Hello,

We rent assembly equipment to small electronics firms. We need a benchtop screw-driving robot: one automatic screwdriver serving two tables, so that the operator reloads one while the other is worked on. We would take 200 a year. They change site every few months and get rough use.

The first job is a plastic keyboard housing, 362 x 102 x 22 mm and 340 g, lying face down. It takes six M2 pan-head screws (ISO 7045), some of them stainless. They sit in wells 7 mm wide and 8 mm deep over 2.2 mm holes, in two rows 88 mm apart with a pitch of 165 mm. For later jobs the bit must reach 400 x 110 mm, centred on each work position.

Each table carries 8 kg, work holder included, and the vertical axis 3 kg. Level moves run at 500 mm/s, vertical ones at 200 mm/s. The driver gives 0.64 N m continuously, 1.9 N m at peak, at up to 1,000 rpm.

Our benches allow 1,000 mm of width, 1,050 mm of depth and 750 mm of height, all travel included. The limit for lifting is 85 kg. Sites offer 230 V through a C13 cord, 900 W at most, and air at 6 bar in 8 mm tube.

Lost screws must stay out of the guides. The emergency stop must cut drive power even with one fault in its circuit. The head must not drop, and nothing may restart by itself. Our fitters should change jobs in 15 minutes with hand tools, and reach the electrics without tipping the machine.

We aim at 6,000 euros a machine. I assume you have the usual machine builder's shop, with turning, welding, sheet work and milling, and suppliers for castings, mouldings, profiles, grinding, coating and electronics.

Regards

## Design

**What the job asks of the machine**

I plan for 5 m/s², which reaches 500 mm/s in 0.1 s. A table with its nest weighs about 4 kg. Even with 8 kg more on it, it needs 12 x 5 = 60 N. The head's moving parts, with 3 kg on the vertical axis, come to about 7.8 kg and need 39 N. The screw itself asks for little force, but its well leaves little room around a nozzle.

**1. The tables move and the bridge stands still**

The alternative is a bridge travelling over two fixed tables. It would save depth, but it moves beam, motor and head together, and sweeps over the operator's hands. With moving tables, one nest stands at the front for loading while the other is under the head.

The price is depth. A 450 mm fixture with 450 mm of travel sweeps 900 mm. From the stop button to the rear end of travel it comes to 916 mm, and to 934 with the rear hood, inside the 1,050.

**2. The feeder stands between the tables**

The bit moves only across the machine and up and down, so the screw must be offered on its line. The tables' inner edges are 170 mm apart and the feeder's plate is 136 wide, which leaves 17 mm a side. Slots give 4 mm of setting. A feeder outside the tables would add width and a longer trip for the far table.

**3. One belt drive, used three times**

A ball screw of 10 mm lead would turn at 3,000 rpm for 500 mm/s, where a stepper has little torque left. A 20-tooth pulley with 3 mm pitch moves 60 mm a turn and needs 500 rpm. A closed-loop NEMA 23 stepper giving 1 N m there pulls 1 / 0.00955 = 105 N, against the 60 N needed. Using the same motor, pulley, housing, idler and clamp on all three level axes serves the price.

Each belt span is drawn to 210 N. At the 210 N peak pull no span exceeds 210 + 210 = 420 N, and the belt is good for 510 N. A bearing on each side of the pulley keeps most of this load off the motor's own bearings.

Each table runs on two size 12 rails with four blocks. Pressing with 39 N at the limit of reach, 252 mm along and 84 mm across from the saddle's middle, adds about 70 N to the worst block.

**4. The vertical axis gets a screw and a brake**

Lifting 3.6 kg at 5 m/s² takes 53 N. At 0.6 N m the same belt pulley would give 63 N, little margin. A ball screw of 10 mm lead gives 0.6 x 2π x 0.9 / 0.010 = 340 N, and turns at 1,200 rpm for 200 mm/s. It can be driven backwards by the load, so the motor has a power-off brake.

**5. Holding and driving an M2 screw**

A magnetic bit won't hold stainless screws, so vacuum does, made by an ejector from the site's air. A sprung sleeve, 6 mm outside, takes the head in a 4.1 mm mouth. In the 7 mm well it has 0.5 mm a side.

A 200 W servo drives the bit directly: it has 0.64 N m and 1.9 N m at peak, so a gearbox adds only play. The driver floats over 15 mm on its own small rail. Its spring gives 14 to 22 N, and with its own weight the driver presses down with 31 to 39 N while the Z feed and the thread's pitch differ.

**6. A frame within the lifting limit**

An 8 mm steel deck would weigh 35 kg against 12 kg in aluminium, and break the 85 kg limit. The frame is therefore aluminium: extruded sides, columns and beam around a deck of 6061 plate.

The beam is a box behind a web. Its second moment is at least 1.9 million mm⁴ before the cable openings, so 80 N in mid-span bends it by less than 0.01 mm. Castings would need patterns and more machining. At 200 a year, six extrusion dies pay better.

**7. Lost screws and rough hands**

A folded cover spans each table axis. The saddle dips under its lips and rises outside them, so no slot opens upward over the rails. The beam's rails lie behind a front cover.

**8. Stopping and servicing**

The stop's two contacts feed a two-channel safety relay. It drops two contactors in series, which cut the 48 V for the steppers and the mains for the driver. The brake closes too. Only the reset button restores power, and only if both contactors have opened.

The electrics stand on a drawer behind the console. Seven screws free the console and two the drawer; loops of slack let it come out with its leads on.

**9. Cables and tubes**

A chain of 70 mm bend radius on the beam feeds the head, and a small one beside each table feeds its part sensors. A 10 mm block hangs the small chain from its bracket, so that the height of the table doesn't ask for a wider bend. Head leads rise inside the left column. The driver's leads run behind the beam from its controller on the right column.

**How the pieces are made**

- Sides, columns, beam, beam cover, Y bodies and saddles: 6063 extrusions, sawn and milled. Rail seats carry 0.5 mm extra to skim, with a shoulder for each rail.
- Deck, carriage, Z plates, supports, driver parts and belt fittings: 6061, milled. Holes that locate one another share a set-up.
- Small blocks: 6061 flat bar, sawn and drilled.
- Console and head cover: DC01 sheet, laser cut, bent or rolled, welded and powder-coated. Pans are galvanised, regulator and chain brackets 304, Y covers, drawer and rear hood 5052. The hood is folded, and its flat sides are welded on.
- Nests: phenolic laminate with acetal blocks, kind to plastic housings.
- Bit holder, nozzle nut, sleeve and vacuum chamber: turned.
- Bought: rails, motors, drives, belts, pulleys, bearings, ball screw, chains, feeder, driver controller, safety parts, sensors and air parts.

**Order of assembly**

1. Screw the cross bars between the sides; add feet, pans and drawer runners.
2. Build both table axes on the deck. Each Y body sits on one dowel in a hole and one in a slot. Lower the deck onto its dowels.
3. Set the feeder, then dowel and bolt the columns.
4. Build the X axis in the beam and lower it onto the columns. Fit the beam cover, which the head will shut in, and the driver controller.
5. Build Z axis, driver and nozzle on the back plate; dowel it to the carriage.
6. Fit head covers, tables, nests and chains, and lay the cables.
7. Fit regulator and rear panel, slide in the wired drawer, push the rear hood on from behind, and close the console.
8. Test earth and stop, home the axes and teach the points.

**Check against the brief**

- Two tables, loaded in turn: met.
- Reach 400 x 110 mm: met. Along a nest the bit reaches 222 mm before and 228 mm behind the middle; across it, 83 mm inward and 63 mm outward.
- Size: met without screens and doors, at 897 wide, 934 deep with travel and rear hood, and 671 high, against 1,000, 1,050 and 750. With the screens and doors it has yet to be worked out.
- 85 kg: my tally of the pieces comes to 77 kg with the rear hood, but without screens and doors. To be weighed with them.
- Payloads and speeds: the drives have the force; full-load running is to be tested.
- Driver torque and speed: the servo has the rating, but at the bit the 1.9 N m peak is missed. The M2 bit's 2 mm neck would see 16 x 1,900 / (π x 2³) = 1,210 MPa. M2 screws need far less; later jobs need a thicker bit, which the model doesn't have yet. Its size has to be worked out for their screws, and tested.
- 230 V and C14 inlet, 6 bar and 8 mm tube: met.
- 900 W: not shown yet. With a 600 W supply for the steppers, supplies and driver would add up to 908 W before losses. With one of 350 W they come to 350 + 108 + 200 = 658 W, or 658 / 0.8 = 823 W from the mains at an assumed 80% efficiency. Below 658 / 900 = 73% the limit is broken, so the real efficiencies of supplies and controller have to be worked in, and the draw measured at full load. All four axes accelerating at full speed take 2 x 60 x 0.5 + 39 x 0.5 + 53 x 0.2 = 90 W, which leaves 260 W for friction and for the losses of motors and drives.
- Lost screws: to be tested.
- Stop with one fault, no restart, no drop: provided for in the circuit and brake; to be tested.
- Job change in 15 minutes: to be tested. A nest has four M4 screws and two dowels, but its chain bracket and sensor leads must be moved as well.
- Electrics without tipping: met. The nine screws are reached from the front, the sides and above, and the drawer comes out forward.
- Site moves and rough use: open. Without power nothing holds the tables and the carriage; transport locks aren't in the model yet, and have to be designed and tried on the road.
- 6,000 euros: not costed. All parts, screens and doors included, have to be priced for 200 a year before release. The shared belt drive, steppers and extrusions serve it.

**Weak spots I accept or must watch**

- Apart from the rear hood there is no guard or light curtain; each site needs a risk assessment. Fixed screens must shut off the head and the working table, and an interlocked door at each loading place must cut that table's drive until it is shut and start is pressed, and meanwhile every drive if the head comes over that side. A door for refilling the feeder must cut them all; the room and weight of screens and doors, with 8 kg left under the limit, have to be worked out. The model that follows doesn't have the screens and doors yet, and mustn't be released without them.
- At the rear, a fixture passes 86 mm beyond the back panel, where it could catch a hand. A fixed hood therefore encloses the space behind the columns, up to the beam, and leaves the fixture 16 mm at the end of its travel. It is open toward the front, where the screens must close the way in.
- A housing has 0.2 mm of play a side in its nest, but an M2 screw only 0.1 mm in its hole. It can thus meet the hole's edge, and nothing proves that it would draw the housing over. Sprung blocks on one side and one end, which the model lacks, must press the housing against the others.
- The sleeve fits M2 heads only. Other screws need one of their own, still to be drawn along with the thicker bit.
- A Y cover 12.5 mm deep and 1 mm above the saddle would be pressed onto it by about 10 N. The cover is therefore 22.5 mm deep, and clears the saddle by 11 mm under its roof and 3 mm under its lips. With a second moment of 8,400 mm⁴ it sags those 3 mm under 48 x 70,000 x 8,400 x 3 / 737³, or about 210 N on its middle. To be tested under a leaning hand.
- The Y motors hang through the bottom and end 11 mm above the bench, where a careless setting-down could hit them. They must get a guard underneath or taller feet, for which 750 - 671 = 79 mm of height is left.

design.py (build123d, millimetres) builds the pieces and their assembly, and ends with product, the parts list, where each made piece names the folder of its shop programs. Its other words: bodies: what moves as one, the first standing still; joins: how the copies of a body hold; joints: a tree, each at 0 in the pose drawn; stops: copies that meet at the end of a range; loops: pins that close a linkage; couples: gears, screws, belts and cables; springs: their two ends; cables: drawn only; order: each copy with the way it comes from, and how far; show: about six seconds of the product at work; yearly: how many are made in a year; spec: the ratings, loads, sizes and flows of such a product; drives: what moves each axis; tools: tool points with their payload. Part 1 of 6:

FILE: design.py
"""Benchtop screw-driving robot: a fixed bridge with one head over two tables and a screw feeder.

x runs from the console to the rear, y from the right side to the left, z up.
The machine's X axis (the head on the beam) runs along y; its Y axes (the tables) run along x.
"""
import math
from collections import defaultdict
from contextlib import contextmanager

from build123d import *


# ---------------------------------------------------------------- screws and their holes
PITCH = {3: 0.5, 4: 0.7, 5: 0.8, 6: 1, 8: 1.25}
TAP_DRILL = {3: 2.5, 4: 3.3, 5: 4.2, 6: 5, 8: 6.8}
CLEAR = {3: 3.4, 4: 4.5, 5: 5.5, 6: 6.6, 8: 9}
COUNTERBORE = {3: 6.5, 4: 8, 5: 9.5, 8: 14}
CAP_HEAD = {3: 5.5, 4: 7, 5: 8.5, 6: 10, 8: 13}
BUTTON_HEAD = {3: (5.7, 1.65), 4: (7.6, 2.2)}
PRESS, SLIP = 0.02, 0.02  # a dowel's hole is so much smaller in one piece, and larger in the other
DOWEL, DOWEL_L = 4, 14  # the small dowel, which locates guideways, bearing supports, driver and nozzle
LEAD_IN, SINK = 0.5, {3: 3.3, 4: 4.2}  # SINK: depth of a counterbore that hides a cap screw's head
COUNTERSINK = 2.24  # head diameter of ISO 10642, in thread diameters
CLINCH = {3: (4.2, 6.3, 1.5), 4: (5.4, 7.9, 2)}  # shank, body, height


def grid(first, second):
    return [(a, b) for a in first for b in second]


def both(size, middle=0):
    return (middle - size, middle + size)


def row(count, pitch, middle=0):
    return [middle + (k - (count - 1) / 2) * pitch for k in range(count)]


def moved(points, a=0, b=0):
    return [(u + a, v + b) for u, v in points]


# ---------------------------------------------------------------- base
FOOT_H, FOOT_D, FOOT_Y, FOOT_STUD = 20, 40, 348, 20
BASE_L, BASE_HALF, BASE_H = 745, 380, 100
DECK_T, DECK_HALF, DECK_TONGUE = 8, 368, 14
DECK_Z = FOOT_H + BASE_H
SHEET, PAN_T, TRAY_T, BRACKET_T = 1.5, 0.8, 2, 2
SKIM = 0.5  # extruded on seats and shoulders for rails and blocks, and milled off
SHOULDER = 2  # width and height of the edge that a rail lies against
SIDE_WEB, SIDE_RIM, SIDE_LEDGE, SIDE_BULB, SIDE_FLANGE = 3, 10, 26, 13, 46  # inside of the extrusion
SIDE_FLANGE_T, SIDE_BULB_TOP, SIDE_LEDGE_LOW = 6, 32, 77
SIDE_GROOVES = (16, 87)
SIDE_END_HOLES = grid([7.5], (20, 83))  # inward from the outer face, up from the lower edge
DECK_SCREWS, DECK_SCREW_IN = row(5, 165, 385), 20
DECK_DOWEL_X = 568  # one in each side, beside the column
BAR_X, BAR_W, BAR_T, BAR_HALF = (60, 655), 40, 15, 365  # cross bars
BAR_SCREW_X, BAR_SCREW_IN = 13, 22
BOTTOM_HALF, BOTTOM_SCREW_IN, BOTTOM_GAP, LIP_HALF, LIP_H = 379, 22, 0.5, 330, 15  # two pans close the bottom
PAN_SEAM, PAN_SCREWS, PAN_VENTS, PAN_VENT = 335, ((15, 102, 210, 315), (355, 470, 598, 725)), grid(row(2, 70, 35), row(14, 16)), (50, 5)
PAN_MOTOR_WAY = 60
RUNNER, RUNNER_WALL, RUNNER_Y, RUNNER_PLAY, RUNNER_SCREW_IN, RUNNER_KEY_HOLE = 20, 3, 337, 0.5, 11.5, 9.5  # two channels on the cross bars carry the electrical tray
TRAY_X, TRAY_LIP_HALF, TRAY_SCREW_Y = (BAR_X[0] - BAR_W / 2 - TRAY_T, 365), 310, 280
FLANGE_Z = FOOT_H + SIDE_FLANGE_T
TRAY_Z, TRAY_SCREW_Z = FLANGE_Z + BAR_T + RUNNER_WALL, FLANGE_Z + BAR_T / 2
EARTH_BAR_AT, CORD_CLIPS_AT = (710, 38), grid((190, 395), [39])  # on the right side's flange: x, and inward from the outer face
EARTH_BAR, EARTH_BAR_HOLES, EARTH_BAR_WAYS = (64, 10, 10), grid(both(27), [0]), row(6, 7.5)
EARTH_STUD, LUG_T, LUG_L, SPRING_WASHER = (4, 12), 0.8, 18, (4.1, 7.6, 0.9)
DECK_EARTH_AT, CONSOLE_EARTH_AT = (480, 0), (-42, 45)  # under the feeder; in the console's left flank
CORD_CLIP = (6, 1.2, 10, 11)  # cord, band, width, from the cord to the screw
TIE, TIE_BUNDLES = (1.2, 3.6), {"Cable tie": 12.6, "Small cable tie": 11.6}  # band and width; drawn tight round three leads, or two
ROCKER_AT, ROCKER_CUT = (34, 52), (22, 28.5)  # on the right side: x, and height above its lower edge
USB_AT, USB_CUT, USB_PITCH = (179, 54), (15, 8), 28
PORTS_AT, PORT_CUT, PORT_PITCH = grid((81, 130), [54]), (19, 11), 25  # D-sub 9: RS-232 for a computer, and a remote start
AIR_HOLE_AT, MAINS_HOLE_AT, SIGNAL_SOCKET_AT = (236, 66), (446, 53), (478, 51)
SOCKET_THREAD, BULKHEAD_THREAD, PANEL_HOLE, PANEL_NUT_T, BULKHEAD_NUT_T, BUSH_HOLE = 12, 14, 12.2, 3, 4, 6.5
REGULATOR_X, REGULATOR_OUT, REGULATOR_NECK = 270, 33, 30
REGULATOR_SCREWS = grid(both(14, REGULATOR_X), [80])
CABLE_WINDOW = ((534, 574), (40, 70))  # in the left side, behind the column
DECK_PLUG_AT, DECK_PLUG_D = (25, -335), 19
FEEDER_SOCKET_AT = (687, -45)
REAR_DECK_SCREWS = both(90)  # rear panel and all on it
INLET_AT, INLET_CUT, INLET_PITCH, PANEL_EARTH_AT = (-290, 68), (28, 32), 40, (-240, 68)
FAN_AT, FAN_SIZE, FAN_DEEP, FAN_PITCH = (0, 66), 60, 25, 50
FAN_SLOTS, FAN_SLOT_W, FAN_SLOT_PITCH = (30, 42, 52, 54, 52, 42, 30), 4.5, 7.5
REAR_HOOD_X, REAR_HOOD_Z, REAR_HOOD_LIP = (603, 850), (92, 122, 370), 25  # from the columns to behind the fixtures, which come to x = 832; heights of the sides' lower edge, floor and roof
REAR_HOOD_SCREWS = grid((615, 715), [82])  # on both sides: x, and height above their lower edge

# ---------------------------------------------------------------- console
CONSOLE_FRONT, CONSOLE_KNEE, CONSOLE_SLOPE, CONSOLE_CORNER = -82, -16, 47, 22
CONSOLE_WELD = 1  # the face stands back by this for the corner weld
CONSOLE_SCREWS = grid([-12], (54, 90))
CONSOLE_TOP_SCREWS = grid([-7], row(3, 110))
CONSOLE_BLOCK, CONSOLE_BLOCK_SINK = ((-20, 0), (SHEET, 13.5), (12, 91)), 9
BUTTON_DOWN, SCREEN_DOWN = 58, 47  # along the slope from the knee
BUTTONS_Y, RESET_Y, STOP_Y = (-260, -210, -160, 175, 230, 285, 340), -358, -310
BUTTON_D, RESET_D, STOP_D, STOP_GUARD = 19, 16, 22, (42, 22)
SCREEN, SCREEN_CUT = (86, 138), (76, 130)

# ---------------------------------------------------------------- electrics on the tray
MOTOR_SUPPLY_AT, MOTOR_SUPPLY, MOTOR_SUPPLY_HOLES = (295, 185), (124, 225, 41), grid(both(25), both(75))
LOGIC_SUPPLY_AT, LOGIC_SUPPLY, LOGIC_SUPPLY_HOLES = (300, -150), (97, 129, 30), grid([0], both(39))
DRIVES_AT, DRIVE = grid((88, 180), (112, 244)), (100, 76, 34)
RELAY_AT, RELAY, CONTACTORS_AT, CONTACTOR = (85, -240), (96, 70, 25), grid([205], (-160, -45)), (84, 62, 45)
STRIP_AT, STRIP, FILTER_AT, FILTER, EARTH_AT = (142, -225), (60, 24, 22), (205, -262), (60, 45, 30), (280, -270)
EAR, EAR_T = 7, 2  # from a unit's case to its screw; thickness of its foot
BOARD_AT, BOARD, BOARD_HOLES, BOARD_LIFT = (105, -58), (110, 190, 1.6), grid(both(50), row(3, 90)), 8
BOARD_PLUGS = {"supply": (-45, -72), "safety": (-45, -50), "console": (-45, -18), "screen": (-45, 14), "serial": (-45, 27), "usb": (-45, 40), "brake": (-45, 57), "fan": (-45, 73),
               "right Y": (45, -60), "left Y": (45, -20), "X": (45, 20), "Z": (45, 60), "head": (-22, 85), "X home": (2, 85), "left home": (16, 85), "left table": (32, 85),
               "driver": (-28, -85), "remote": (-14, -85), "feeder": (-2, -85), "right home": (14, -85), "right table": (30, -85)}

# ---------------------------------------------------------------- belt drive of X and both Y
# An axis has its own frame: x along the travel, z up from the plate that carries motor and idler.
BELT_PITCH, BELT_W, BELT_BACK, BELT_LAND, BELT_TOOTH, PULLEY_TEETH = 3, 15, 0.8, 0.4, 1.1, 20
PULLEY_R = PULLEY_TEETH * BELT_PITCH / (2 * math.pi)
# Polyurethane on steel cords, good for 510 N. Each span is drawn to the peak pull of 210 N (plucked over the whole run: Y 59 Hz, X 55 Hz),
# so at that pull the slack span keeps 13 N and the taut one sees 407 N.
BELT_MID, CARRIAGE_H = 11.75, 21
NEMA, NEMA_PITCH, NEMA_PILOT, NEMA_FLANGE, NEMA_SHAFT, NEMA_REACH = 56.4, 47.14, 38.1, 5, 8, 21  # NEMA 23 face
NEMA_HOLES = grid(both(NEMA_PITCH / 2), both(NEMA_PITCH / 2))
NEMA_BORE = 38.2
AXIS_MOTOR_L, AXIS_MOTOR_LEADS = 97, (60, 82)  # with its encoder; leads of phases and encoder, from the flange
Z_MOTOR_L, Z_MOTOR_LEADS = 115, (45, 68, 100)  # with encoder and brake; leads of phases, encoder and brake
PULLEY_HUB, PULLEY_FLANGE, PULLEY_FACE, PULLEY_D = 7, 1, 16.5, 23
PULLEY_W = PULLEY_FACE + 2 * PULLEY_FLANGE
PULLEY_FOOT, PULLEY_ROOM, PULLEY_PIN_L, PILOT_ROOM = 4, (28, 27), 16, 2  # its housing: flange, and width and height of the tunnel between the bearings
IDLER_PIN, IDLER_PIN_L, SHIM_T, IDLER_PLAY = 5.99, 26, 0.5, 0.2  # the pin is 6 h8, and slides through fork and bearings
FORK_X, FORK_HALF, FORK_H, FORK_THROAT, FORK_TAIL = (-31, 7), 12, 27, -13, (-17, 18)
FORK_SCREWS, FORK_TAKE_UP = grid([-24], both(6.5)), 6  # two screws in slots hold the fork down on its plate
FORK_DRAW, FORK_GRIP = [(0, BELT_MID)], 4  # one screw in line with the belt draws it tight
FORK_BORE, FORK_SET = 6 + SLIP, [(0, FORK_H - 2.7)]  # a set screw in the upper cheek locks the pin
JAW_L, JAW_BACK, KEEPER_T, JAW_LOW, JAW_GROOVE, JAW_TEETH = 49, -2.5, 5, 4, (2, 1.2), 7
BELT_GAP, BELT_NIP = 6, 0.15  # between the belt's ends; how far the keeper squeezes them
JAW_BRIDGE, TONGUE_PLAY = 5, 0.1  # the jaw's floor under the keeper's tongue
JAW_FACE, KEEPER_FACE = PULLEY_R - BELT_LAND, PULLEY_R + BELT_BACK - BELT_NIP
JAW_SCREWS, KEEPER_SCREWS = grid((*both(9), *both(19)), [3]), grid([0], both(3.5, BELT_MID))
FLAG_W, FLAG_T, FLAG_L, FLAG_HOLES = 6.5, 1, 45, (4, 14)
SENSOR_HOLES, SENSOR_REACH, SENSOR_SLOT, SENSOR = (18, 24.5), 5, 11, (28, 12, 26)
BUFFER, Z_BUFFER = (10, 10, 4, 10), (8, 6, 3, 6)  # diameter, height, thread, stud
STOP_BLOCK, STOP_BLOCK_SINK, OVERRUN_NOTCH = (14, 14, 26), 8.5, 8  # rails, notches and sensor slots leave 5 for the buffers to give
BEARINGS = {686: (6, 13, 5, 8.2), 688: (8, 16, 5, 10.6), 708: (8, 22, 7, 12.5)}  # bore, outside, width, inner ring
SEAT_PRESS = 0.01  # a small bearing's seat is so much under its ring
# Miniature rails: width, height, hole pitch, height with block, gap under it, block width, length, steel length, hole pitches, thread depth
RAILS = {9: (9, 6.5, 20, 10, 2, 20, 39.9, 29.9, 16, 15, 3), 12: (12, 8, 25, 13, 3, 27, 34.7, 21.7, 15, 20, 3.5), 15: (15, 10, 40, 16, 4, 32, 42.1, 26.7, 20, 25, 4)}
RAIL_SINK = {9: 3.5, 12: 4.5, 15: 4.5}


def rail_holes(size, length, middle=0):
    pitch = RAILS[size][2]
    return row(int((length - 10) // pitch) + 1, pitch, middle)


def block_holes(size, blocks):
    along, across = RAILS[size][8:10]
    return [p for a, b in blocks for p in grid(both(along / 2, a), both(across / 2, b))]


# ---------------------------------------------------------------- Y axes and fixtures
Y_STROKE, Y_MODULE, Y_FRONT = 450, 166, 133  # Y_FRONT: the saddle's middle at the loading end; the bit reaches 228 behind the fixture's middle and 222 before it
Y_POSE = {"right": 136, "left": 166}
Y_IDLER, Y_PULLEY = 44.5, 713.5  # drive, rails and body lie under the cover
Y_RAIL_L, Y_RAIL_Y, Y_RAIL_MID, Y_SEAT_H = 650, 30, Y_FRONT + Y_STROKE / 2, 8
Y_BLOCKS = grid(both(75), both(Y_RAIL_Y))
Y_END_T, Y_END_HALF, Y_END_H = 8, 63.5, 38
Y_ENDS, Y_END_SCREW_Y, Y_COVER_SCREW_Y = (Y_END_T / 2, BASE_L - Y_END_T / 2), 40, 52
Y_BODY_HALF, Y_TROUGH, Y_FLOOR, Y_WALL, Y_WALL_H, Y_BODY_GAP = 49, 22, 2.5, 3, 19, 0.5
Y_BODY_SCREWS, Y_BODY_DOWELS = grid(row(5, 150, 360), both(41.5)), grid(both(225, 360), [41.5])
Y_BODY_SLOT = (DOWEL + 2, DOWEL + 0.05)  # the front dowel places the body; the rear one squares it in this slot
Y_NOTCH_HALF, Y_NOTCHES = 15, (64, 645)
Y_COVER_HALF, Y_COVER_LOW = 67, 17
SADDLE_L, SADDLE_T, SADDLE_HALF, SADDLE_H, SADDLE_SINK = 196, 6, 78, 42, 3.1
SADDLE_STEP, SADDLE_CHEEK, SADDLE_LOW, SADDLE_DIP, SADDLE_NOTCH = (51, 59), 69, 4, 14, 42
SADDLE_BAY = (36, 29)  # at each end, for the idler and the home switch
SADDLE_SCREWS, SADDLE_BUFFERS, SADDLE_SEAT_HALF = grid(both(75), both(73.5)), grid(both(57), [9.5]), 45
Y_STOPS = grid(both((Y_STROKE + SADDLE_L + STOP_BLOCK[0]) / 2 + BUFFER[1], Y_RAIL_MID), [y for y, _ in SADDLE_BUFFERS])
Y_FLAG_X = 30
Y_SENSOR_X = Y_FRONT + Y_STROKE + Y_FLAG_X + FLAG_L - SENSOR_REACH
Y_SENSOR_WAY = (Y_SENSOR_X + 18, 17)
PLATE_T, TABLE_L, FIXTURE_AHEAD, FIXTURE_OUT = 8, 320, 24, 21  # the fixture's middle from the saddle's
FIXTURE = (450, 166)
FIXTURE_SCREWS, FIXTURE_SINK, FIXTURE_DOWELS, FIXTURE_DOWEL = grid(both(120), both(22)), 4, grid(both(145), [0]), 6  # under the work
SIDE_TRAY_L, SIDE_TRAY_W, SIDE_TRAY_RIM, SIDE_TRAY_DEEP = 290, 54, 7, 5
KEYBOARD, KEYBOARD_RIM, KEYBOARD_RECESS = (362, 102, 22), 12, 4
KEYBOARD_SCREWS, KEYBOARD_WELL = grid(row(3, 165), both(44)), (7, 8)
LOCATOR, LOCATOR_WALL, LOCATOR_STEP, LOCATOR_PITCH, LOCATOR_SCREW_IN = (56, 24, 18), 12, 9, 24, 7
LOCATOR_SIDE_X, LOCATOR_END_Y, LOCATOR_PLAY = row(4, 90), both(33), 0.2
LOCATOR_SIDE_HOLES = grid([x for m in LOCATOR_SIDE_X for x in both(LOCATOR_PITCH / 2, m)], both(KEYBOARD[1] / 2 + LOCATOR_PLAY + LOCATOR_SCREW_IN))
LOCATOR_END_HOLES = grid(both(KEYBOARD[0] / 2 + LOCATOR_PLAY + LOCATOR_SCREW_IN), [y for m in LOCATOR_END_Y for y in both(LOCATOR_PITCH / 2, m)])
LOCATOR_SLOT, LOCATOR_LAND, LOCATOR_TAPER = 32, 5, 15  # the face is upright for 5, and leans back by 15 degrees above that
PART_SENSOR_X, PART_SENSOR_PITCH = 171, 18
CHAIN_BRACKET_L, CHAIN_BRACKET_ARM = 58, 24

# ---------------------------------------------------------------- drag chains: pitch, height, width, side wall, bend radius, links, links that never lift
X_CHAIN = (33, 24, 40, 4, 70, 23, 7)
CHAIN_LIFT, CHAIN_END_L, CHAIN_END_HOLES, CHAIN_FLOOR = 0.2, 30, (16, 25), 2
Y_CHAIN_H = 15
Y_CHAIN_DROP = 10  # a spacer hangs the upper run so far below the tray's top
Y_CHAIN = (18, Y_CHAIN_H, 17, 3.5, (SADDLE_H + 3 * PLATE_T - Y_CHAIN_DROP - Y_CHAIN_H) / 2 - CHAIN_LIFT, 25, 8)
X_CHAIN_AT, X_CHAIN_END = (583, 224), -30  # fixed pin; moving pin from the head's middle
Y_CHAIN_AT, Y_CHAIN_END = (646, 334.5), 138  # fixed pin; moving pin from the saddle's middle
Y_CHAIN_WAY = Y_CHAIN_AT[0] + CHAIN_END_L + 14

# ---------------------------------------------------------------- bridge
COLUMN_X, COLUMN_W, COLUMN_T, COLUMN_H = 497, 105, 38, 450
COLUMN_WEB, COLUMN_WALL, COLUMN_PAD, COLUMN_BOSS = (14, 19), 3, 26, 10  # inside of the extrusion
COLUMN_BOLTS = grid((17, 88), (25, 85))
COLUMN_DOWELS, COLUMN_DOWEL, COLUMN_DOWEL_DEEP = [(7, 12), (98, 12)], 6, 12
BEAM_DOWEL_AT, BEAM_DOWEL_DEEP = (94, 7), 9  # in the ledge that the beam stands on
COLUMN_CAP_T, COLUMN_CAP_SCREWS = 3, grid((6, 99), [27])
STRIP_X, STRIP_Z, STRIP_T, STRIP_GAP = (17, 88), (101, 354), 3, 0.5
STRIP_SCREWS = grid((21.5, 83.5), (115, 340))
BEAM_X, BEAM_H, BEAM_HALF, BEAM_WALL = 521, 95, BASE_HALF + COLUMN_WEB[0], 3  # BEAM_X: the face of its web
BEAM_Z = FOOT_H + COLUMN_H - BEAM_H / 2
BEAM_FRONT, BEAM_REAR, BEAM_SEAT, BEAM_SEAT_W, BEAM_BOSS = -19, 81, 5, 19, 10  # rail seats and screw ports
BEAM_GROOVES = (1, 17, 33)
BEAM_PORTS = [*grid((4, 24, 44, 62), [40]), *grid((4, 18, 53), [-40])]
BEAM_NOTCH = ((23.5, 47.5), (BEAM_HALF - 20, BEAM_HALF))  # cable ways
BEAM_TOP_WAY, BEAM_CLIPS = ((29, 76), (258, 290)), grid(row(3, 240), (22, -6))
X_STROKE, X_POSE, X_IDLER, X_PULLEY = 500, 29, -348.5, 362.5  # stroke, drive, rails and carriage
X_RAIL_L, X_RAIL_Y = 650, 27.5
X_BLOCKS = grid(both(46), both(X_RAIL_Y))
X_FLAG_X = 25
X_SENSOR_X = X_STROKE / 2 + X_FLAG_X + FLAG_L - SENSOR_REACH
X_SENSOR_WAY = (X_SENSOR_X - 4, -13.5)
X_TENSION_X, TENSION_BLOCK, TENSION_SCREWS, KEY_HOLE = -388, (10, 35, 20), grid([0], both(12.5)), 3.8
MOTOR_WINDOW, HOOD_Y, HOOD, HOOD_EAR = 62, -348, (90, 32, 64), 13  # hood over the X motor and its encoder lead: width, depth, height
HOOD_SCREWS = grid(both(32), both(40))
CARRIAGE_L, CARRIAGE_T, CARRIAGE_HALF, CARRIAGE_RIB, CARRIAGE_TOP, CARRIAGE_SINK = 134, 9, 45, (44.5, 59), 40, 4.5
CARRIAGE_SCREWS, CARRIAGE_DOWELS, CARRIAGE_DOWEL_DEEP = grid(both(34), both(53.5)), grid([0], both(52)), 8
CARRIAGE_BUFFERS = grid(both(X_RAIL_Y), [CARRIAGE_H + CARRIAGE_T / 2])
X_STOPS = grid(both((X_STROKE + CARRIAGE_L + STOP_BLOCK[0]) / 2 + BUFFER[1]), both(X_RAIL_Y))
COVER_X, COVER_H, COVER_EDGE, COVER_CROWN, COVER_HALF = 489, 76, 2, 4, 417
COVER_SCREWS, COVER_SPACER_W = grid([BASE_HALF + 27], both(14)), 20
CONTROLLER, CONTROLLER_AT, CONTROLLER_PLATE_T = (152, 58, 153), (576, 268), 3
CONTROLLER_PLATE_SCREWS = grid((6.5, 98.5), (158, 338))
CONTROLLER_SCREWS = grid((22, 83), (193, 303))
CONTROLLER_LEADS = {"mains": (-8, -55), "signals": (10, -76.5), "motor": (-10, -35), "encoder": (8, -35)}
CONTROLLER_BEZEL, CONTROLLER_BEZEL_SCREWS = 15, grid([9], both(18))

# ---------------------------------------------------------------- head; its frame lies on the back plate's face, at the lower edge
HEAD_X, HEAD_Z, HEAD_HALF, HEAD_T = 473, 352, 47, 1.2
HEAD_FRONT, HEAD_REAR, HEAD_H, HEAD_BOX, HEAD_WINDOW = -50, 88, 319, 204, 100
HEAD_BOW, HEAD_BOW_R = 14, 144  # the front leaves the sides at this angle, and is rolled to this radius
HEAD_VENTS, HEAD_VENT, HEAD_SPARE_HOLES = grid([52], (227, 237, 247, 257, 267, 277, 297)), (46, 4), [*grid(both(4.5, 16), [240]), (16, 230)]
HEAD_POWER_AT, HEAD_EXHAUST_AT = (-38, 272), (-38, 251)
HEAD_ENCODER_AT, HEAD_AIR_AT, HEAD_EARTH_AT, ROOF_TAB_AT, ROOF_TAB = (-8, 283), (16, 268), (-18, 232), (68, 310), (24, 15)  # on the left side
BACK_T, BACK_HALF, BACK_H, BACK_LOW = 8, HEAD_HALF - HEAD_T, 193, -34  # only the back plate's foot stands out
HEAD_SCREWS = [(4, 78), (4, 185)]
TOP_T, TOP_X, TOP_RIGHT, TOP_SCREWS, TOP_DOWELS = 8, (-48, 12, 84), (-45, -24), grid([4], (-29, 17, 34)), grid([4], (-1, 25.5))
TOP_SIDE_SCREWS = grid((-30, 56), [BACK_H + TOP_T / 2])
Z_STROKE, Z_POSE = 100, 56
Z_RAIL_L, Z_RAIL_Y, Z_RAIL_MID = 190, 23, 97
Z_BLOCKS = grid(both(21.5, 103), [Z_RAIL_Y])
SCREW_AT, SCREW_D, SCREW_LEAD = (-18, -15), 12, 10
SCREW_THREAD, SCREW_JOURNAL, SCREW_END = (8, 151), 170, 179
NUT_D, NUT_L, NUT_FLANGE = 24, 28, (30, 40, 8)
NUT_SCREWS = moved(grid(both(11.3), both(11.3)), *SCREW_AT)
SUPPORT_HALF = 18
LOWER_SUPPORT, UPPER_SUPPORT = ((-27, 0), (0, 8)), ((-33, 0), (148, 165))
LOWER_SCREWS, UPPER_SCREWS = (grid(both(13.5, SCREW_AT[1]), [z]) for z in (4, 152.5))
LOWER_DOWELS, UPPER_DOWELS = grid(both(6, SCREW_AT[1]), [4]), grid(both(13.5, SCREW_AT[1]), [160.5])
LOWER_SEAT, LOWER_SEAT_DEEP, UPPER_SEAT = BEARINGS[686][1] - SEAT_PRESS, 5.5, BEARINGS[708][1]
Z_BUFFERS = moved(grid([-3.5], both(14)), *SCREW_AT)
RETAINER_T, RETAINER_NIP, RETAINER_SCREWS = 3, 0.1, moved(grid((-9, 3), both(14)), *SCREW_AT)
COUPLING_Z, COUPLING, COUPLING_SET = SCREW_JOURNAL, (20, 25), (4.5, 20.5)
SLIDE_FRONT, SLIDE_WEB, SLIDE_BACK, SLIDE_Y, SLIDE_Z = -34, -28, -2, (40, 6.5, -35, -43.5), (16, 70, 90, 145)
SLIDE_LUG = ((-49, SLIDE_FRONT), (-31, -17), (69, 79))
Z_SENSOR_Y, Z_FLAG_Z = -39.7, 72
Z_SENSOR_Z = Z_FLAG_Z + FLAG_L + Z_STROKE - Z_POSE - SENSOR_REACH
VALVE_AT, EJECTOR_AT, AIR_HOLES = (42, -12), (42, 26), grid(both(18), [0])
X_BRACKET_T, X_BRACKET_Y, X_BRACKET_SCREWS = 2.5, (-23, 3), grid([76], (-17, -3))
Z_SENSOR_WAY = (-20, 181)

# ---------------------------------------------------------------- screwdriver; its frame lies on the bit's axis, under the mount
BIT_X, MOUNT_Z = 385, 344
MOUNT_T, MOUNT_REAR, MOUNT_UPRIGHT, MOUNT_UPRIGHT_HALF, MOUNT_H = 9, 58, (38, 44), 14, 62
SERVO, SERVO_L, SERVO_PILOT, SERVO_SHAFT, SERVO_REACH, SERVO_FLANGE = 60, 105, 50, 14, 30, 7  # 60 mm servo face, holes on a circle of 70
SERVO_HOLES = grid(both(24.75), both(24.75))
HOUSING_H, HOUSING_BORE, HOUSING_SCREWS = 34, 32, grid(both(16), both(16))
HOUSING_DOWELS = [(16, 24.5), (-16, -24.5)]  # with those of the arm they keep the nozzle within 0.1 of the bit's axis
FLOAT_STROKE, FLOAT_RAIL_L, FLOAT_RAIL_MID, FLOAT_BLOCK_Z = 15, 60, 54, 45  # behind the servo
FLOAT_ROD_AT, FLOAT_ROD_D, FLOAT_ROD_HEAD, FLOAT_ROD_THREAD, FLOAT_ROD_RELIEF = (45.5, -24), 5, (8, 20), 9, 2
FLOAT_SPRING = (1, 9, 30, 92)  # wire, outside, coils, free length: 14 to 22 N
HOLDER_HUB, HOLDER_STEM, HOLDER_Z, HOLDER_SOCKET, HOLDER_SET = 26, 11, (-36, 5, 33), 18, (-28, 23)
BIT_D, BIT_TIP, BIT_FLAT = 4, -111, 0.6
ARM_X, ARM_HALF, ARM_Z, ARM_EYE = (46, 52), 9, (-84, -78), 22
ARM_FOOT, ARM_SCREWS, ARM_DOWELS = (20, 8), grid([33], both(5)), grid((24, 47), [0])  # under the mount
CHAMBER_D, CHAMBER_H, CHAMBER_THREAD, CHAMBER_LOW, CHAMBER_PORT = 18, 16, 12, -17, 7.4  # from the arm's top
CHAMBER_GUIDE, CHAMBER_ROOM, CHAMBER_CEILING, SEAL = 8, 7, 10, (8, 2)  # inside of the nozzle
CHAMBER_BORE, CHAMBER_KEY, CHAMBER_KEY_X, CHAMBER_KEY_UP = 4.5, (2, 8), 8.3, 3  # a pin in the arm keeps the chamber from turning
NOZZLE_NUT, NOZZLE_LIP = (20, 14), 2
SLEEVE_D, SLEEVE_BORE, SLEEVE_L, SLEEVE_COLLAR, SLEEVE_STROKE = 6, 4.3, 19, 5, 6
SLEEVE_MOUTH, SLEEVE_LEAD_IN, SLEEVE_SEAT, SLEEVE_THROAT = (4.1, 1.5), 0.3, 118, (3, 5)  # for the pan head of ISO 7045 M2: diameters and depths, and the seat's angle
SLEEVE_SPRING = (0.7, 6.6, 13, 34)  # 9 to 13 N, against 3 N of suction

# ---------------------------------------------------------------- feeder
FEEDER_X, FEEDER_L, FEEDER_HALF, FEEDER_H, FEEDER_STEP = 381, 184, 60, 136, (71, 66)  # a bought unit
FEEDER_PLATE_X, FEEDER_PLATE_HALF, FEEDER_PLATE_T, FEEDER_LUG_HALF, RISER = (-24, 210), 68, 10, 45, (20, 90, 8)
FEEDER_PLATE_SCREWS, FEEDER_SINK, FEEDER_SET = grid((-13, 199), row(3, 30)), 4, 4  # FEEDER_SET: play in the slots
FEEDER_SCREWS = grid((25, 160), both(40))
FEEDER_Z = DECK_Z + RISER[2] + FEEDER_PLATE_T
FEEDER_EYES = grid([7], (-33, 28))
FEEDER_SIDE, FEEDER_LID, FEEDER_PICK = 2, (93, 143), 77  # FEEDER_PICK: height of the screw that is offered
FEEDER_SIDE_SCREWS, FEEDER_LABEL = [*grid([78], (77, 129)), (177, 129), (47, 60), (7, 32), *grid((39, 163), [10])], ((15, 61), (21, 40))

ADD, CUT = Mode.ADD, Mode.SUBTRACT
LOW, HIGH = (Align.CENTER, Align.CENTER, Align.MIN), (Align.CENTER, Align.CENTER, Align.MAX)
UP, DOWN, FRONT, BACK, RIGHT, LEFT = (0, 0, 1), (0, 0, -1), (-1, 0, 0), (1, 0, 0), (0, -1, 0), (0, 1, 0)


# ================================================================ features
# Places on a face, each with its z pointing out of that face. They serve for holes and for the screws in them.
def top(z, points):
    return [Pos(x, y, z) for x, y in points]


def under(z, points):
    return [Pos(x, y, z) * Rot(180, 0, 0) for x, y in points]


def front(x, points):
    return [Pos(x, y, z) * Rot(0, -90, 0) for y, z in points]


def back(x, points):
    return [Pos(x, y, z) * Rot(0, 90, 0) for y, z in points]


def right(y, points):
    return [Pos(x, y, z) * Rot(90, 0, 0) for x, z in points]


def left(y, points):
    return [Pos(x, y, z) * Rot(-90, 0, 0) for x, z in points]


def within(frame, places):
    return [frame * place for place in places]


def sunk(places, depth):
    return [place * Pos(0, 0, -depth) for place in places]


def block(x, y, z, mode=ADD):
    with Locations((sum(x) / 2, sum(y) / 2, sum(z) / 2)):
        Box(*(abs(b - a) for a, b in (x, y, z)), mode=mode)


def boss(places, d, height):
    with Locations(*places):
        Cylinder(d / 2, height, align=LOW)


def drilled(places, d, depth):
    with Locations(*places):
        Cylinder(d / 2, depth, align=HIGH, mode=CUT)


def clearance(places, m, depth):
    drilled(places, CLEAR[m], depth)


def tapped(places, m, depth, blind=True):
    drilled(places, m, depth)
    if blind:
        drilled(places, TAP_DRILL[m], depth + 3 * PITCH[m])


def register(places, d, depth):
    """A bore for a bearing or a spigot, with a lead-in."""
    drilled(places, d, depth)
    with Locations(*places):
        Cone(d / 2, d / 2 + LEAD_IN, LEAD_IN, align=HIGH, mode=CUT)


def reamed(places, d, depth):
    """A blind seat, with room under the reamer's end."""
    drilled(places, d, depth)
    drilled(places, round(d - 0.2, 1), depth + 1)


def counterbored(places, m, depth, sink):
    clearance(places, m, depth)
    drilled(places, COUNTERBORE[m], sink)


def countersunk(places, m, depth):
    clearance(places, m, depth)
    with Locations(*places):
        Cone(m / 2, COUNTERSINK * m / 2, (COUNTERSINK - 1) * m / 2, align=HIGH, mode=CUT)


def rounded(places, size, r, depth, mode=CUT):
    """A rectangle with round corners: a pocket into the face, or a pad on it."""
    with BuildSketch() as outline:
        RectangleRounded(*size, r) if 2 * r < min(size) else SlotOverall(max(size), min(size), rotation=90 * (size[1] > size[0]))
    with Locations(*places):
        add(Solid.extrude(outline.sketch.face(), (0, 0, -depth if mode == CUT else depth)), mode=mode)


def outline(points, plane=Plane.XY, radii=None):
    """A closed outline; radii rounds the corners that it lists by number."""
    with BuildSketch(plane) as sketch:
        Polygon(*points, align=None)
        for k, r in (radii or {}).items():
            fillet(sketch.vertices().sort_by_distance((*points[k], 0))[0], r)
    return sketch.sketch


def folded(points, t, plane, r=None):
    """The section of a folded sheet along its middle line, with an inside radius of one thickness unless given."""
    with BuildSketch(plane) as sketch:
        with BuildLine():
            FilletPolyline(*points, radius=(r or t) + t / 2)
        trace(line_width=t)
    return sketch.sketch


def turned(points):
    revolve(outline(points, Plane.XZ), Axis.Z)


def hexagon(place, flats, height, mode=ADD):
    with BuildSketch(Plane(place)) as sketch:
        RegularPolygon(flats / 2, 6, major_radius=False)
    extrude(sketch.sketch, amount=height, mode=mode)


def symmetric(half):
    return [*half, *[(-a, b) for a, b in reversed(half)]]


ORIGIN = [Pos(0, 0, 0)]


# ================================================================ base
def side_section(hand):
    """Inward from the outer face (y, times hand) and up from the lower edge."""
    grooves = [p for z in reversed(SIDE_GROOVES) for p in ((0, z + 1.25), (1, z + 1.25), (1, z - 1.25), (0, z - 1.25))]
    ledge = BASE_H - DECK_T
    points = [(0, 0), (SIDE_FLANGE, 0), (SIDE_FLANGE, SIDE_FLANGE_T), (SIDE_BULB, SIDE_FLANGE_T),
              (SIDE_BULB, SIDE_BULB_TOP), (SIDE_WEB, SIDE_BULB_TOP), (SIDE_WEB, SIDE_LEDGE_LOW), (SIDE_LEDGE, SIDE_LEDGE_LOW), (SIDE_LEDGE, ledge),
              (SIDE_RIM, ledge), (SIDE_RIM, BASE_H), (0, BASE_H), *grooves]
    return outline([(hand * u, z) for u, z in points], Plane.YZ, {3: 2, 5: 2, 6: 2, 11: 1.5})


def side_profile(hand):
    outer = right if hand > 0 else left
    with BuildPart() as side:
        extrude(side_section(hand), amount=BASE_L, dir=BACK)
        ends = [(hand * u, z) for u, z in SIDE_END_HOLES]
        tapped(front(0, ends) + back(BASE_L, ends), 4, 12)
        tapped(top(BASE_H - DECK_T, grid(DECK_SCREWS, [hand * DECK_SCREW_IN])), 5, BASE_H - DECK_T - SIDE_LEDGE_LOW, False)
        drilled(top(BASE_H - DECK_T, [(DECK_DOWEL_X, hand * DECK_SCREW_IN)]), COLUMN_DOWEL - PRESS, BASE_H - DECK_T - SIDE_LEDGE_LOW)
        tapped(under(0, grid([*PAN_SCREWS[0], *PAN_SCREWS[1]], [hand * BOTTOM_SCREW_IN])), 4, SIDE_FLANGE_T, False)
        countersunk(under(0, grid([x for m in BAR_X for x in both(BAR_SCREW_X, m)], [hand * BAR_SCREW_IN])), 6, SIDE_FLANGE_T)
        clearance(under(0, grid(BAR_X, [hand * (BASE_HALF - FOOT_Y)])), 8, SIDE_FLANGE_T)
        bolts = moved(COLUMN_BOLTS, COLUMN_X)
        tapped(outer(0, bolts[0::2]), 8, SIDE_BULB, False)
        tapped(outer(0, bolts[1::2]), 8, SIDE_LEDGE, False)
        drilled(outer(0, moved(COLUMN_DOWELS, COLUMN_X)), COLUMN_DOWEL - PRESS, SIDE_BULB)
        tapped(outer(0, REAR_HOOD_SCREWS), 4, 10)
        if hand > 0:
            rounded(outer(0, [ROCKER_AT]), ROCKER_CUT, 2, SIDE_WEB)
            rounded(outer(0, [USB_AT]), USB_CUT, 2, SIDE_WEB)
            clearance(outer(0, grid(both(USB_PITCH / 2, USB_AT[0]), USB_AT[1:])), 3, SIDE_WEB)
            rounded(outer(0, PORTS_AT), PORT_CUT, 3, SIDE_WEB)
            clearance(outer(0, [(x, z) for middle, z in PORTS_AT for x in both(PORT_PITCH / 2, middle)]), 3, SIDE_WEB)
            drilled(outer(0, [AIR_HOLE_AT, MAINS_HOLE_AT, SIGNAL_SOCKET_AT]), PANEL_HOLE, SIDE_WEB)
            tapped(outer(0, REGULATOR_SCREWS), 4, 10)
            tapped(under(0, moved(EARTH_BAR_HOLES, *EARTH_BAR_AT) + CORD_CLIPS_AT), 4, SIDE_FLANGE_T, False)
        else:
            (x0, x1), (z0, z1) = CABLE_WINDOW
            rounded(outer(0, [((x0 + x1) / 2, (z0 + z1) / 2)]), (x1 - x0, z1 - z0), 6, SIDE_WEB)
    return side.part


def make_side_right():
    return side_profile(1)


def make_side_left():
    return side_profile(-1)


def make_cross_bar():
    with BuildPart() as bar:
        Box(BAR_W, 2 * BAR_HALF, BAR_T, align=LOW)
        tapped(under(0, grid(both(BAR_SCREW_X), both(BASE_HALF - BAR_SCREW_IN))), 6, BAR_T, False)
        tapped(under(0, grid([0], both(FOOT_Y))), 8, BAR_T, False)
        tapped(under(0, grid([0], both(RUNNER_Y - RUNNER_SCREW_IN))), 4, BAR_T, False)
        tapped(front(-BAR_W / 2, grid(both(TRAY_SCREW_Y), [BAR_T / 2])), 4, 10)
    return bar.part


RUNNER_L, RUNNER_SCREWS = BAR_X[1] - BAR_X[0] + BAR_W, grid(both((BAR_X[1] - BAR_X[0]) / 2), [RUNNER_SCREW_IN])


def runner_section():
    with BuildSketch(Plane.YZ) as section:
        Rectangle(RUNNER, RUNNER, align=Align.MIN)
        with Locations((RUNNER_WALL, RUNNER_WALL)):
            Rectangle(RUNNER, RUNNER - 2 * RUNNER_WALL, align=Align.MIN, mode=CUT)
    return section.sketch


def make_tray_runner():
    """A channel that opens toward +y; its screws pass through the upper leg."""
    with BuildPart() as runner:
        extrude(runner_section(), amount=RUNNER_L / 2, both=True)
        drilled(top(RUNNER, RUNNER_SCREWS), RUNNER_KEY_HOLE, RUNNER_WALL)
        countersunk(top(RUNNER_WALL, RUNNER_SCREWS), 4, RUNNER_WALL)
    return runner.part


DECK_WAYS = grid(Y_SENSOR_WAY[:1], both(Y_MODULE, Y_SENSOR_WAY[1])) + grid([Y_CHAIN_WAY], both(Y_CHAIN_AT[1]))


def make_deck():
    """Its top lies on z = 0. The tongue in front carries the console's top edge."""
    modules = both(Y_MODULE)

    def each(points):
        return [p for y in modules for p in moved(points, 0, y)]

    tongue = BASE_HALF - SIDE_LEDGE
    with BuildPart() as deck:
        extrude(outline([(y, x) for x, y in symmetric([(tongue, -DECK_TONGUE), (tongue, 0), (DECK_HALF, 0), (DECK_HALF, BASE_L)])], radii={1: 6, 6: 6}), amount=DECK_T, dir=DOWN)
        block((-DECK_TONGUE, 0), both(DECK_HALF), (-SHEET, 0), CUT)
        tapped(top(-SHEET, CONSOLE_TOP_SCREWS), 3, DECK_T - SHEET, False)
        countersunk(top(0, grid(DECK_SCREWS, both(BASE_HALF - DECK_SCREW_IN))), 5, DECK_T)
        drilled(top(0, grid([DECK_DOWEL_X], both(BASE_HALF - DECK_SCREW_IN))), COLUMN_DOWEL + SLIP, DECK_T)
        clearance(top(0, each(Y_BODY_SCREWS)), 5, DECK_T)
        drilled(top(0, each(Y_BODY_DOWELS)), DOWEL - PRESS, DECK_T)
        clearance(top(0, each(grid(Y_ENDS, both(Y_END_SCREW_Y)))), 4, DECK_T)
        drilled(top(0, each([(Y_PULLEY, 0)])), NEMA_BORE, DECK_T)
        tapped(top(0, each(moved(NEMA_HOLES, Y_PULLEY) + moved(FORK_SCREWS, Y_IDLER))), 4, DECK_T, False)
        tapped(top(0, each(moved(grid(SENSOR_HOLES, [0]), Y_SENSOR_X))), 3, DECK_T, False)
        tapped(top(0, each(Y_STOPS)), 5, DECK_T, False)
        drilled(top(0, DECK_WAYS), BUSH_HOLE, DECK_T)
        tapped(top(0, moved(grid(CHAIN_END_HOLES, both(Y_CHAIN_AT[1])), Y_CHAIN_AT[0])), 3, DECK_T, False)
        tapped(top(0, moved(FEEDER_PLATE_SCREWS, FEEDER_X) + [DECK_EARTH_AT]), 4, DECK_T, False)
        drilled(top(0, [FEEDER_SOCKET_AT]), PANEL_HOLE, DECK_T)
        drilled(top(0, [DECK_PLUG_AT]), DECK_PLUG_D, DECK_T)
        tapped(back(BASE_L, grid(REAR_DECK_SCREWS, [-DECK_T / 2])), 3, 8)
    return deck.part


def bottom_screws(xs):
    return grid(xs, both(BASE_HALF - BOTTOM_SCREW_IN))


def pan(edge, end, corner, screws, bar_x):
    """It runs from the seam, where a lip stiffens it, to an end of the base."""
    way, mid = math.copysign(1, end - edge), PAN_T / 2
    lip = edge + way * (BOTTOM_GAP + mid)
    flat = lip + way * (PAN_T + mid)
    with BuildPart() as sheet:
        extrude(outline([(flat, -BOTTOM_HALF), (end, -BOTTOM_HALF), (end, BOTTOM_HALF), (flat, BOTTOM_HALF)], radii={1: corner, 2: corner}), amount=PAN_T, dir=UP)
        extrude(folded([(lip, LIP_H), (lip, mid), (end, mid)], PAN_T, Plane.XZ), amount=LIP_HALF, both=True)
        clearance(top(PAN_T, bottom_screws(screws)), 4, PAN_T)
        drilled(top(PAN_T, grid([bar_x], both(FOOT_Y))), FOOT_D + 2, PAN_T)
    return sheet.part


def make_front_pan():
    with BuildPart() as sheet:
        add(pan(PAN_SEAM, CONSOLE_FRONT + 1, CONSOLE_CORNER - 1, PAN_SCREWS[0], BAR_X[0]))
        rounded(top(PAN_T, PAN_VENTS), PAN_VENT, PAN_VENT[1] / 2, PAN_T)
    return sheet.part


def make_rear_pan():
    """The ends of the Y motors stand through it."""
    with BuildPart() as sheet:
        add(pan(PAN_SEAM, BASE_L + 1, 2, PAN_SCREWS[1], BAR_X[1]))
        rounded(top(PAN_T, grid([Y_PULLEY + PAN_MOTOR_WAY / 2], both(Y_MODULE))), (2 * PAN_MOTOR_WAY, PAN_MOTOR_WAY), 4, PAN_T)
    return sheet.part


EARED_UNITS = {"Stepper drive": (DRIVES_AT, DRIVE), "Safety relay": ([RELAY_AT], RELAY), "Contactor": (CONTACTORS_AT, CONTACTOR),
               "Terminal strip": ([STRIP_AT], STRIP), "Mains filter": ([FILTER_AT], FILTER)}
TRAY_NUTS = [(x, y) for places, size in EARED_UNITS.values() for x, middle in places for y in both(size[0] / 2 + EAR, middle)]
TRAY_SCREWS = grid(both(TRAY_SCREW_Y), [TRAY_SCREW_Z - TRAY_Z])
MOTOR_SUPPLY_SCREWS, LOGIC_SUPPLY_SCREWS = moved(MOTOR_SUPPLY_HOLES, *MOTOR_SUPPLY_AT), moved(LOGIC_SUPPLY_HOLES, *LOGIC_SUPPLY_AT)


def make_electrical_tray():
    """A drawer behind the console. Its side lips slide in the runners, and two screws hold its front lip to the cross bar."""
    x0, x1, mid = TRAY_X[0] + TRAY_T / 2, TRAY_X[1] - TRAY_T / 2, TRAY_T / 2
    half, lip = RUNNER_Y - RUNNER_WALL - RUNNER_PLAY - mid, RUNNER - 2 * RUNNER_WALL - RUNNER_PLAY
    with BuildPart() as tray:
        extrude(folded([(x0, FLANGE_Z + 1 - TRAY_Z), (x0, mid), (x1, mid), (x1, lip)], TRAY_T, Plane.XZ), amount=TRAY_LIP_HALF, both=True)
        extrude(folded(symmetric([(half, lip), (half, mid)]), TRAY_T, Plane.YZ.offset((x0 + x1) / 2)), amount=(x1 - x0) / 2 - TRAY_T - mid, both=True)
        clearance(front(TRAY_X[0], TRAY_SCREWS) + top(TRAY_T, MOTOR_SUPPLY_SCREWS), 4, TRAY_T)
        clearance(top(TRAY_T, LOGIC_SUPPLY_SCREWS), 3, TRAY_T)
        drilled(top(TRAY_T, TRAY_NUTS), CLINCH[4][0], TRAY_T)
        drilled(top(TRAY_T, moved(BOARD_HOLES, *BOARD_AT)), CLINCH[3][0], TRAY_T)
        drilled(top(TRAY_T, [EARTH_AT]), EARTH_STUD[0], TRAY_T)
    return tray.part


FAN_HOLES = moved(grid(both(FAN_PITCH / 2), both(FAN_PITCH / 2)), *FAN_AT)
INLET_HOLES = grid(both(INLET_PITCH / 2, INLET_AT[0]), INLET_AT[1:])
REAR_SCREWS = [(hand * (BASE_HALF - u), FOOT_H + z) for hand in (-1, 1) for u, z in SIDE_END_HOLES]


def make_rear_panel():
    with BuildPart() as panel:
        block((0, SHEET), both(BASE_HALF), (FOOT_H, DECK_Z))
        clearance(back(SHEET, REAR_SCREWS + FAN_HOLES), 4, SHEET)
        drilled(back(SHEET, [PANEL_EARTH_AT]), EARTH_STUD[0], SHEET)
        clearance(back(SHEET, grid(REAR_DECK_SCREWS, [DECK_Z - DECK_T / 2])), 3, SHEET)
        drilled(back(SHEET, INLET_HOLES), CLINCH[3][0], SHEET)
        rounded(back(SHEET, [INLET_AT]), INLET_CUT[::-1], 2, SHEET)
        for y, length in zip(row(len(FAN_SLOTS), FAN_SLOT_PITCH, FAN_AT[0]), FAN_SLOTS):
            rounded(back(SHEET, [(y, FAN_AT[1])]), (length, FAN_SLOT_W), FAN_SLOT_W / 2, SHEET)
    return panel.part


REAR_HOOD_HOLES = moved(REAR_HOOD_SCREWS, 0, FOOT_H)


def make_rear_hood():
    """Roof, back and floor round the space that the fixtures enter behind the columns; a lip stiffens the roof's front edge."""
    (x0, x1), (_, floor, roof), mid = REAR_HOOD_X, REAR_HOOD_Z, SHEET / 2
    section = [(x0 + mid, roof - REAR_HOOD_LIP), (x0 + mid, roof - mid), (x1 - mid, roof - mid), (x1 - mid, floor + mid), (BASE_L + SHEET + 1, floor + mid)]
    with BuildPart() as hood:
        extrude(folded(section, SHEET, Plane.XZ), amount=BASE_HALF, both=True)
    return hood.part


def make_rear_hood_side():
    """A flat plate, welded to the hood's edges and screwed to the base; the same one serves on both sides."""
    (x0, x1), (low, _, roof) = REAR_HOOD_X, REAR_HOOD_Z
    with BuildPart() as side:
        extrude(outline([(x0, low), (x1, low), (x1, roof), (x0, roof)], Plane.XZ, {1: 10, 2: 2 * SHEET, 3: 2 * SHEET}), amount=SHEET / 2, both=True)
        clearance(left(SHEET / 2, REAR_HOOD_HOLES), 4, SHEET)
    return side.part


# ================================================================ console
SLOPE = math.radians(CONSOLE_SLOPE)
CONSOLE = Pos(CONSOLE_KNEE, 0, DECK_Z) * Rot(0, -CONSOLE_SLOPE, 0)  # the sloping face: x up the slope, z out of it


def under_console(x):
    return DECK_Z - SHEET / math.cos(SLOPE) - (CONSOLE_KNEE - x) * math.tan(SLOPE)


def on_console(down, ys):
    return within(CONSOLE, top(0, grid([-down], ys)))


def make_console_skirt():
    """One strip, rolled round both front corners; its upper edge follows the face that is welded onto it."""
    half, nose, centre = BASE_HALF - SHEET / 2, CONSOLE_FRONT + SHEET / 2, CONSOLE_FRONT + CONSOLE_CORNER
    seam, knee = CONSOLE_CORNER - CONSOLE_WELD, CONSOLE_KNEE + SHEET * math.tan(SLOPE / 2)
    with BuildPart() as skirt:
        extrude(folded([(0, -half), (nose, -half), (nose, half), (0, half)], SHEET, Plane.XY.offset(FOOT_H), CONSOLE_CORNER - SHEET), amount=BASE_H - SHEET, dir=UP)
        edge = [(centre, under_console(centre)), (knee, DECK_Z - SHEET), (1, DECK_Z - SHEET), (1, DECK_Z), (centre, DECK_Z)]
        extrude(outline(edge, Plane.XZ, {1: SHEET}), amount=BASE_HALF, both=True, mode=CUT)
        block((CONSOLE_FRONT, centre), both(BASE_HALF - CONSOLE_CORNER), (under_console(centre - seam), DECK_Z), CUT)
        for hand in (-1, 1):
            sections = []
            for a in map(math.radians, range(0, 91, 10)):
                spoke = Plane((centre, hand * (BASE_HALF - CONSOLE_CORNER), 0), (-math.cos(a), hand * math.sin(a), 0), (hand * math.sin(a), math.cos(a), 0))
                low = under_console(centre - seam * math.cos(a))
                sections.append(outline([(seam - 4, low), (seam + 4, low), (seam + 4, DECK_Z), (seam - 4, DECK_Z)], spoke).face())
            loft(sections, mode=CUT)
        clearance(right(-BASE_HALF, CONSOLE_SCREWS) + left(BASE_HALF, CONSOLE_SCREWS), 4, SHEET)
        drilled(left(BASE_HALF, [CONSOLE_EARTH_AT]), EARTH_STUD[0], SHEET)
    return skirt.part

def make_console_face():
    half, seam = BASE_HALF - CONSOLE_WELD, CONSOLE_CORNER - CONSOLE_WELD
    length = (CONSOLE_KNEE + SHEET * math.sin(SLOPE) - CONSOLE_FRONT - CONSOLE_WELD) / math.cos(SLOPE)
    toe = (CONSOLE * Pos(-length, 0, -SHEET / 2)).position
    knee = (CONSOLE_KNEE + SHEET / 2 * math.tan(SLOPE / 2), DECK_Z - SHEET / 2)
    reach = seam / math.cos(SLOPE)
    with BuildPart() as face:
        extrude(folded([(toe.X, toe.Z), knee, (0, knee[1])], SHEET, Plane.XZ), amount=half, both=True)
        with BuildSketch(Plane(CONSOLE)):
            with Locations(*[(reach / 2 - length - 1, y) for y in both(half - seam / 2 + 1)]):
                Rectangle(reach + 2, seam + 2)
            with Locations(*[(reach - length, y) for y in both(half - seam)]):
                Ellipse(reach, seam, mode=CUT)
        extrude(amount=2 * SHEET, both=True, mode=CUT)
        for ys, d in ((BUTTONS_Y, BUTTON_D), ([RESET_Y], RESET_D), ([STOP_Y], STOP_D)):
            drilled(on_console(BUTTON_DOWN, ys), d + 0.4, SHEET)
        rounded(on_console(SCREEN_DOWN, [0]), SCREEN_CUT, 1, SHEET)
        clearance(top(DECK_Z, CONSOLE_TOP_SCREWS), 3, SHEET)
    return face.part


def make_console_block():
    """The same block serves on both sides: the cross holes go right through."""
    (x0, x1), (y0, y1), z = CONSOLE_BLOCK
    with BuildPart() as piece:
        block((x0, x1), both((y1 - y0) / 2), z)
        counterbored(front(x0, [(0, height) for _, height in SIDE_END_HOLES]), 4, x1 - x0, CONSOLE_BLOCK_SINK)
        tapped(left((y1 - y0) / 2, moved(CONSOLE_SCREWS, 0, -FOOT_H)), 4, y1 - y0, False)
    return piece.part


def make_regulator_bracket():
    """An angle on the right side; the regulator's neck stands in its shelf."""
    t, shelf, low = BRACKET_T, BASE_H - 1, REGULATOR_SCREWS[0][1] - 7
    with BuildPart() as bracket:
        extrude(folded([(-t / 2, low), (-t / 2, shelf), (-REGULATOR_OUT - 20, shelf)], t, Plane.YZ), amount=21, both=True)
        clearance(right(-t, moved(REGULATOR_SCREWS, -REGULATOR_X)), 4, t)
        drilled(top(shelf + t / 2, [(0, -REGULATOR_OUT)]), REGULATOR_NECK + 0.5, t)
    return bracket.part


# ================================================================ belt drive
PULLEY_ROOM_Z = PILOT_ROOM + BEARINGS[688][2]  # from the motor's face to the floor of the tunnel
PULLEY_Z = PULLEY_FOOT + DECK_T + BELT_MID - PULLEY_W / 2 - PULLEY_HUB
PULLEY_HOUSING_H = PULLEY_ROOM_Z + PULLEY_ROOM[1] + BEARINGS[688][2]
PULLEY_SEAT, IDLER_SEAT = BEARINGS[688][1] - SEAT_PRESS, BEARINGS[686][1] - SEAT_PRESS


def make_pulley_housing():
    """It lies between motor and plate, and holds a 688 bearing on each side of the pulley: they take the belt's 420 to 610 N off the motor."""
    r = NEMA_PILOT / 2
    with BuildPart() as housing:
        rounded(ORIGIN, (NEMA, NEMA), 4, PULLEY_FOOT, ADD)
        boss(ORIGIN, NEMA_PILOT, PULLEY_HOUSING_H)
        drilled(under(0, [(0, 0)]), NEMA_BORE, PILOT_ROOM)
        register(top(PULLEY_HOUSING_H, [(0, 0)]), PULLEY_SEAT, PULLEY_HOUSING_H)
        rounded(back(r, [(0, PULLEY_ROOM_Z + PULLEY_ROOM[1] / 2)]), PULLEY_ROOM[::-1], 4.1, 2 * r)
        clearance(left(r, [(0, PULLEY_Z + PULLEY_HUB / 2)]), 4, 2 * r)  # for the key of the second set screw
        clearance(top(PULLEY_FOOT, NEMA_HOLES), 4, PULLEY_FOOT)
    return housing.part


def make_idler_fork():
    """It lies flat on its plate, which keeps the pin square."""
    gap = PULLEY_W + 2 * SHIM_T + IDLER_PLAY
    with BuildPart() as fork:
        rounded(top(0, [(sum(FORK_X) / 2, 0)]), (FORK_X[1] - FORK_X[0], 2 * FORK_HALF), 2, FORK_H, ADD)
        block((FORK_X[0], FORK_TAIL[0]), both(FORK_HALF), (FORK_TAIL[1], FORK_H), CUT)
        block((FORK_THROAT, FORK_X[1]), both(FORK_HALF), both(gap / 2, BELT_MID), CUT)
        drilled(top(FORK_H, [(0, 0)]), FORK_BORE, FORK_H)
        tapped(left(FORK_HALF, FORK_SET), 3, FORK_HALF, False)
        rounded(top(FORK_TAIL[1], FORK_SCREWS), (CLEAR[4] + FORK_TAKE_UP, CLEAR[4]), CLEAR[4] / 2, FORK_TAIL[1])
        tapped(front(FORK_X[0], FORK_DRAW), 4, FORK_THROAT - FORK_X[0], False)
    return fork.part


IDLER_SPACER = (6.1, 8, PULLEY_W - 2 * BEARINGS[686][2])


def make_idler_spacer():
    """It stands between the inner rings of the idler's bearings."""
    return make_ring(*IDLER_SPACER)


def make_belt_jaw():
    """Each end of the open belt lies in seven of its grooves."""
    with BuildPart() as jaw:
        block(both(JAW_L / 2), (JAW_BACK, JAW_FACE), (JAW_LOW, CARRIAGE_H))
        block(both(BELT_GAP / 2), (JAW_BACK + JAW_BRIDGE, JAW_FACE), (JAW_LOW, CARRIAGE_H), CUT)
        for x in [side * (BELT_GAP / 2 + (k + 0.5) * BELT_PITCH) for side in (-1, 1) for k in range(JAW_TEETH)]:
            block(both(JAW_GROOVE[0] / 2, x), (JAW_FACE - JAW_GROOVE[1], JAW_FACE), (JAW_LOW, CARRIAGE_H), CUT)
        tapped(top(CARRIAGE_H, JAW_SCREWS), 3, 9)
        clearance(right(JAW_BACK, KEEPER_SCREWS), 3, JAW_BRIDGE)
    return jaw.part
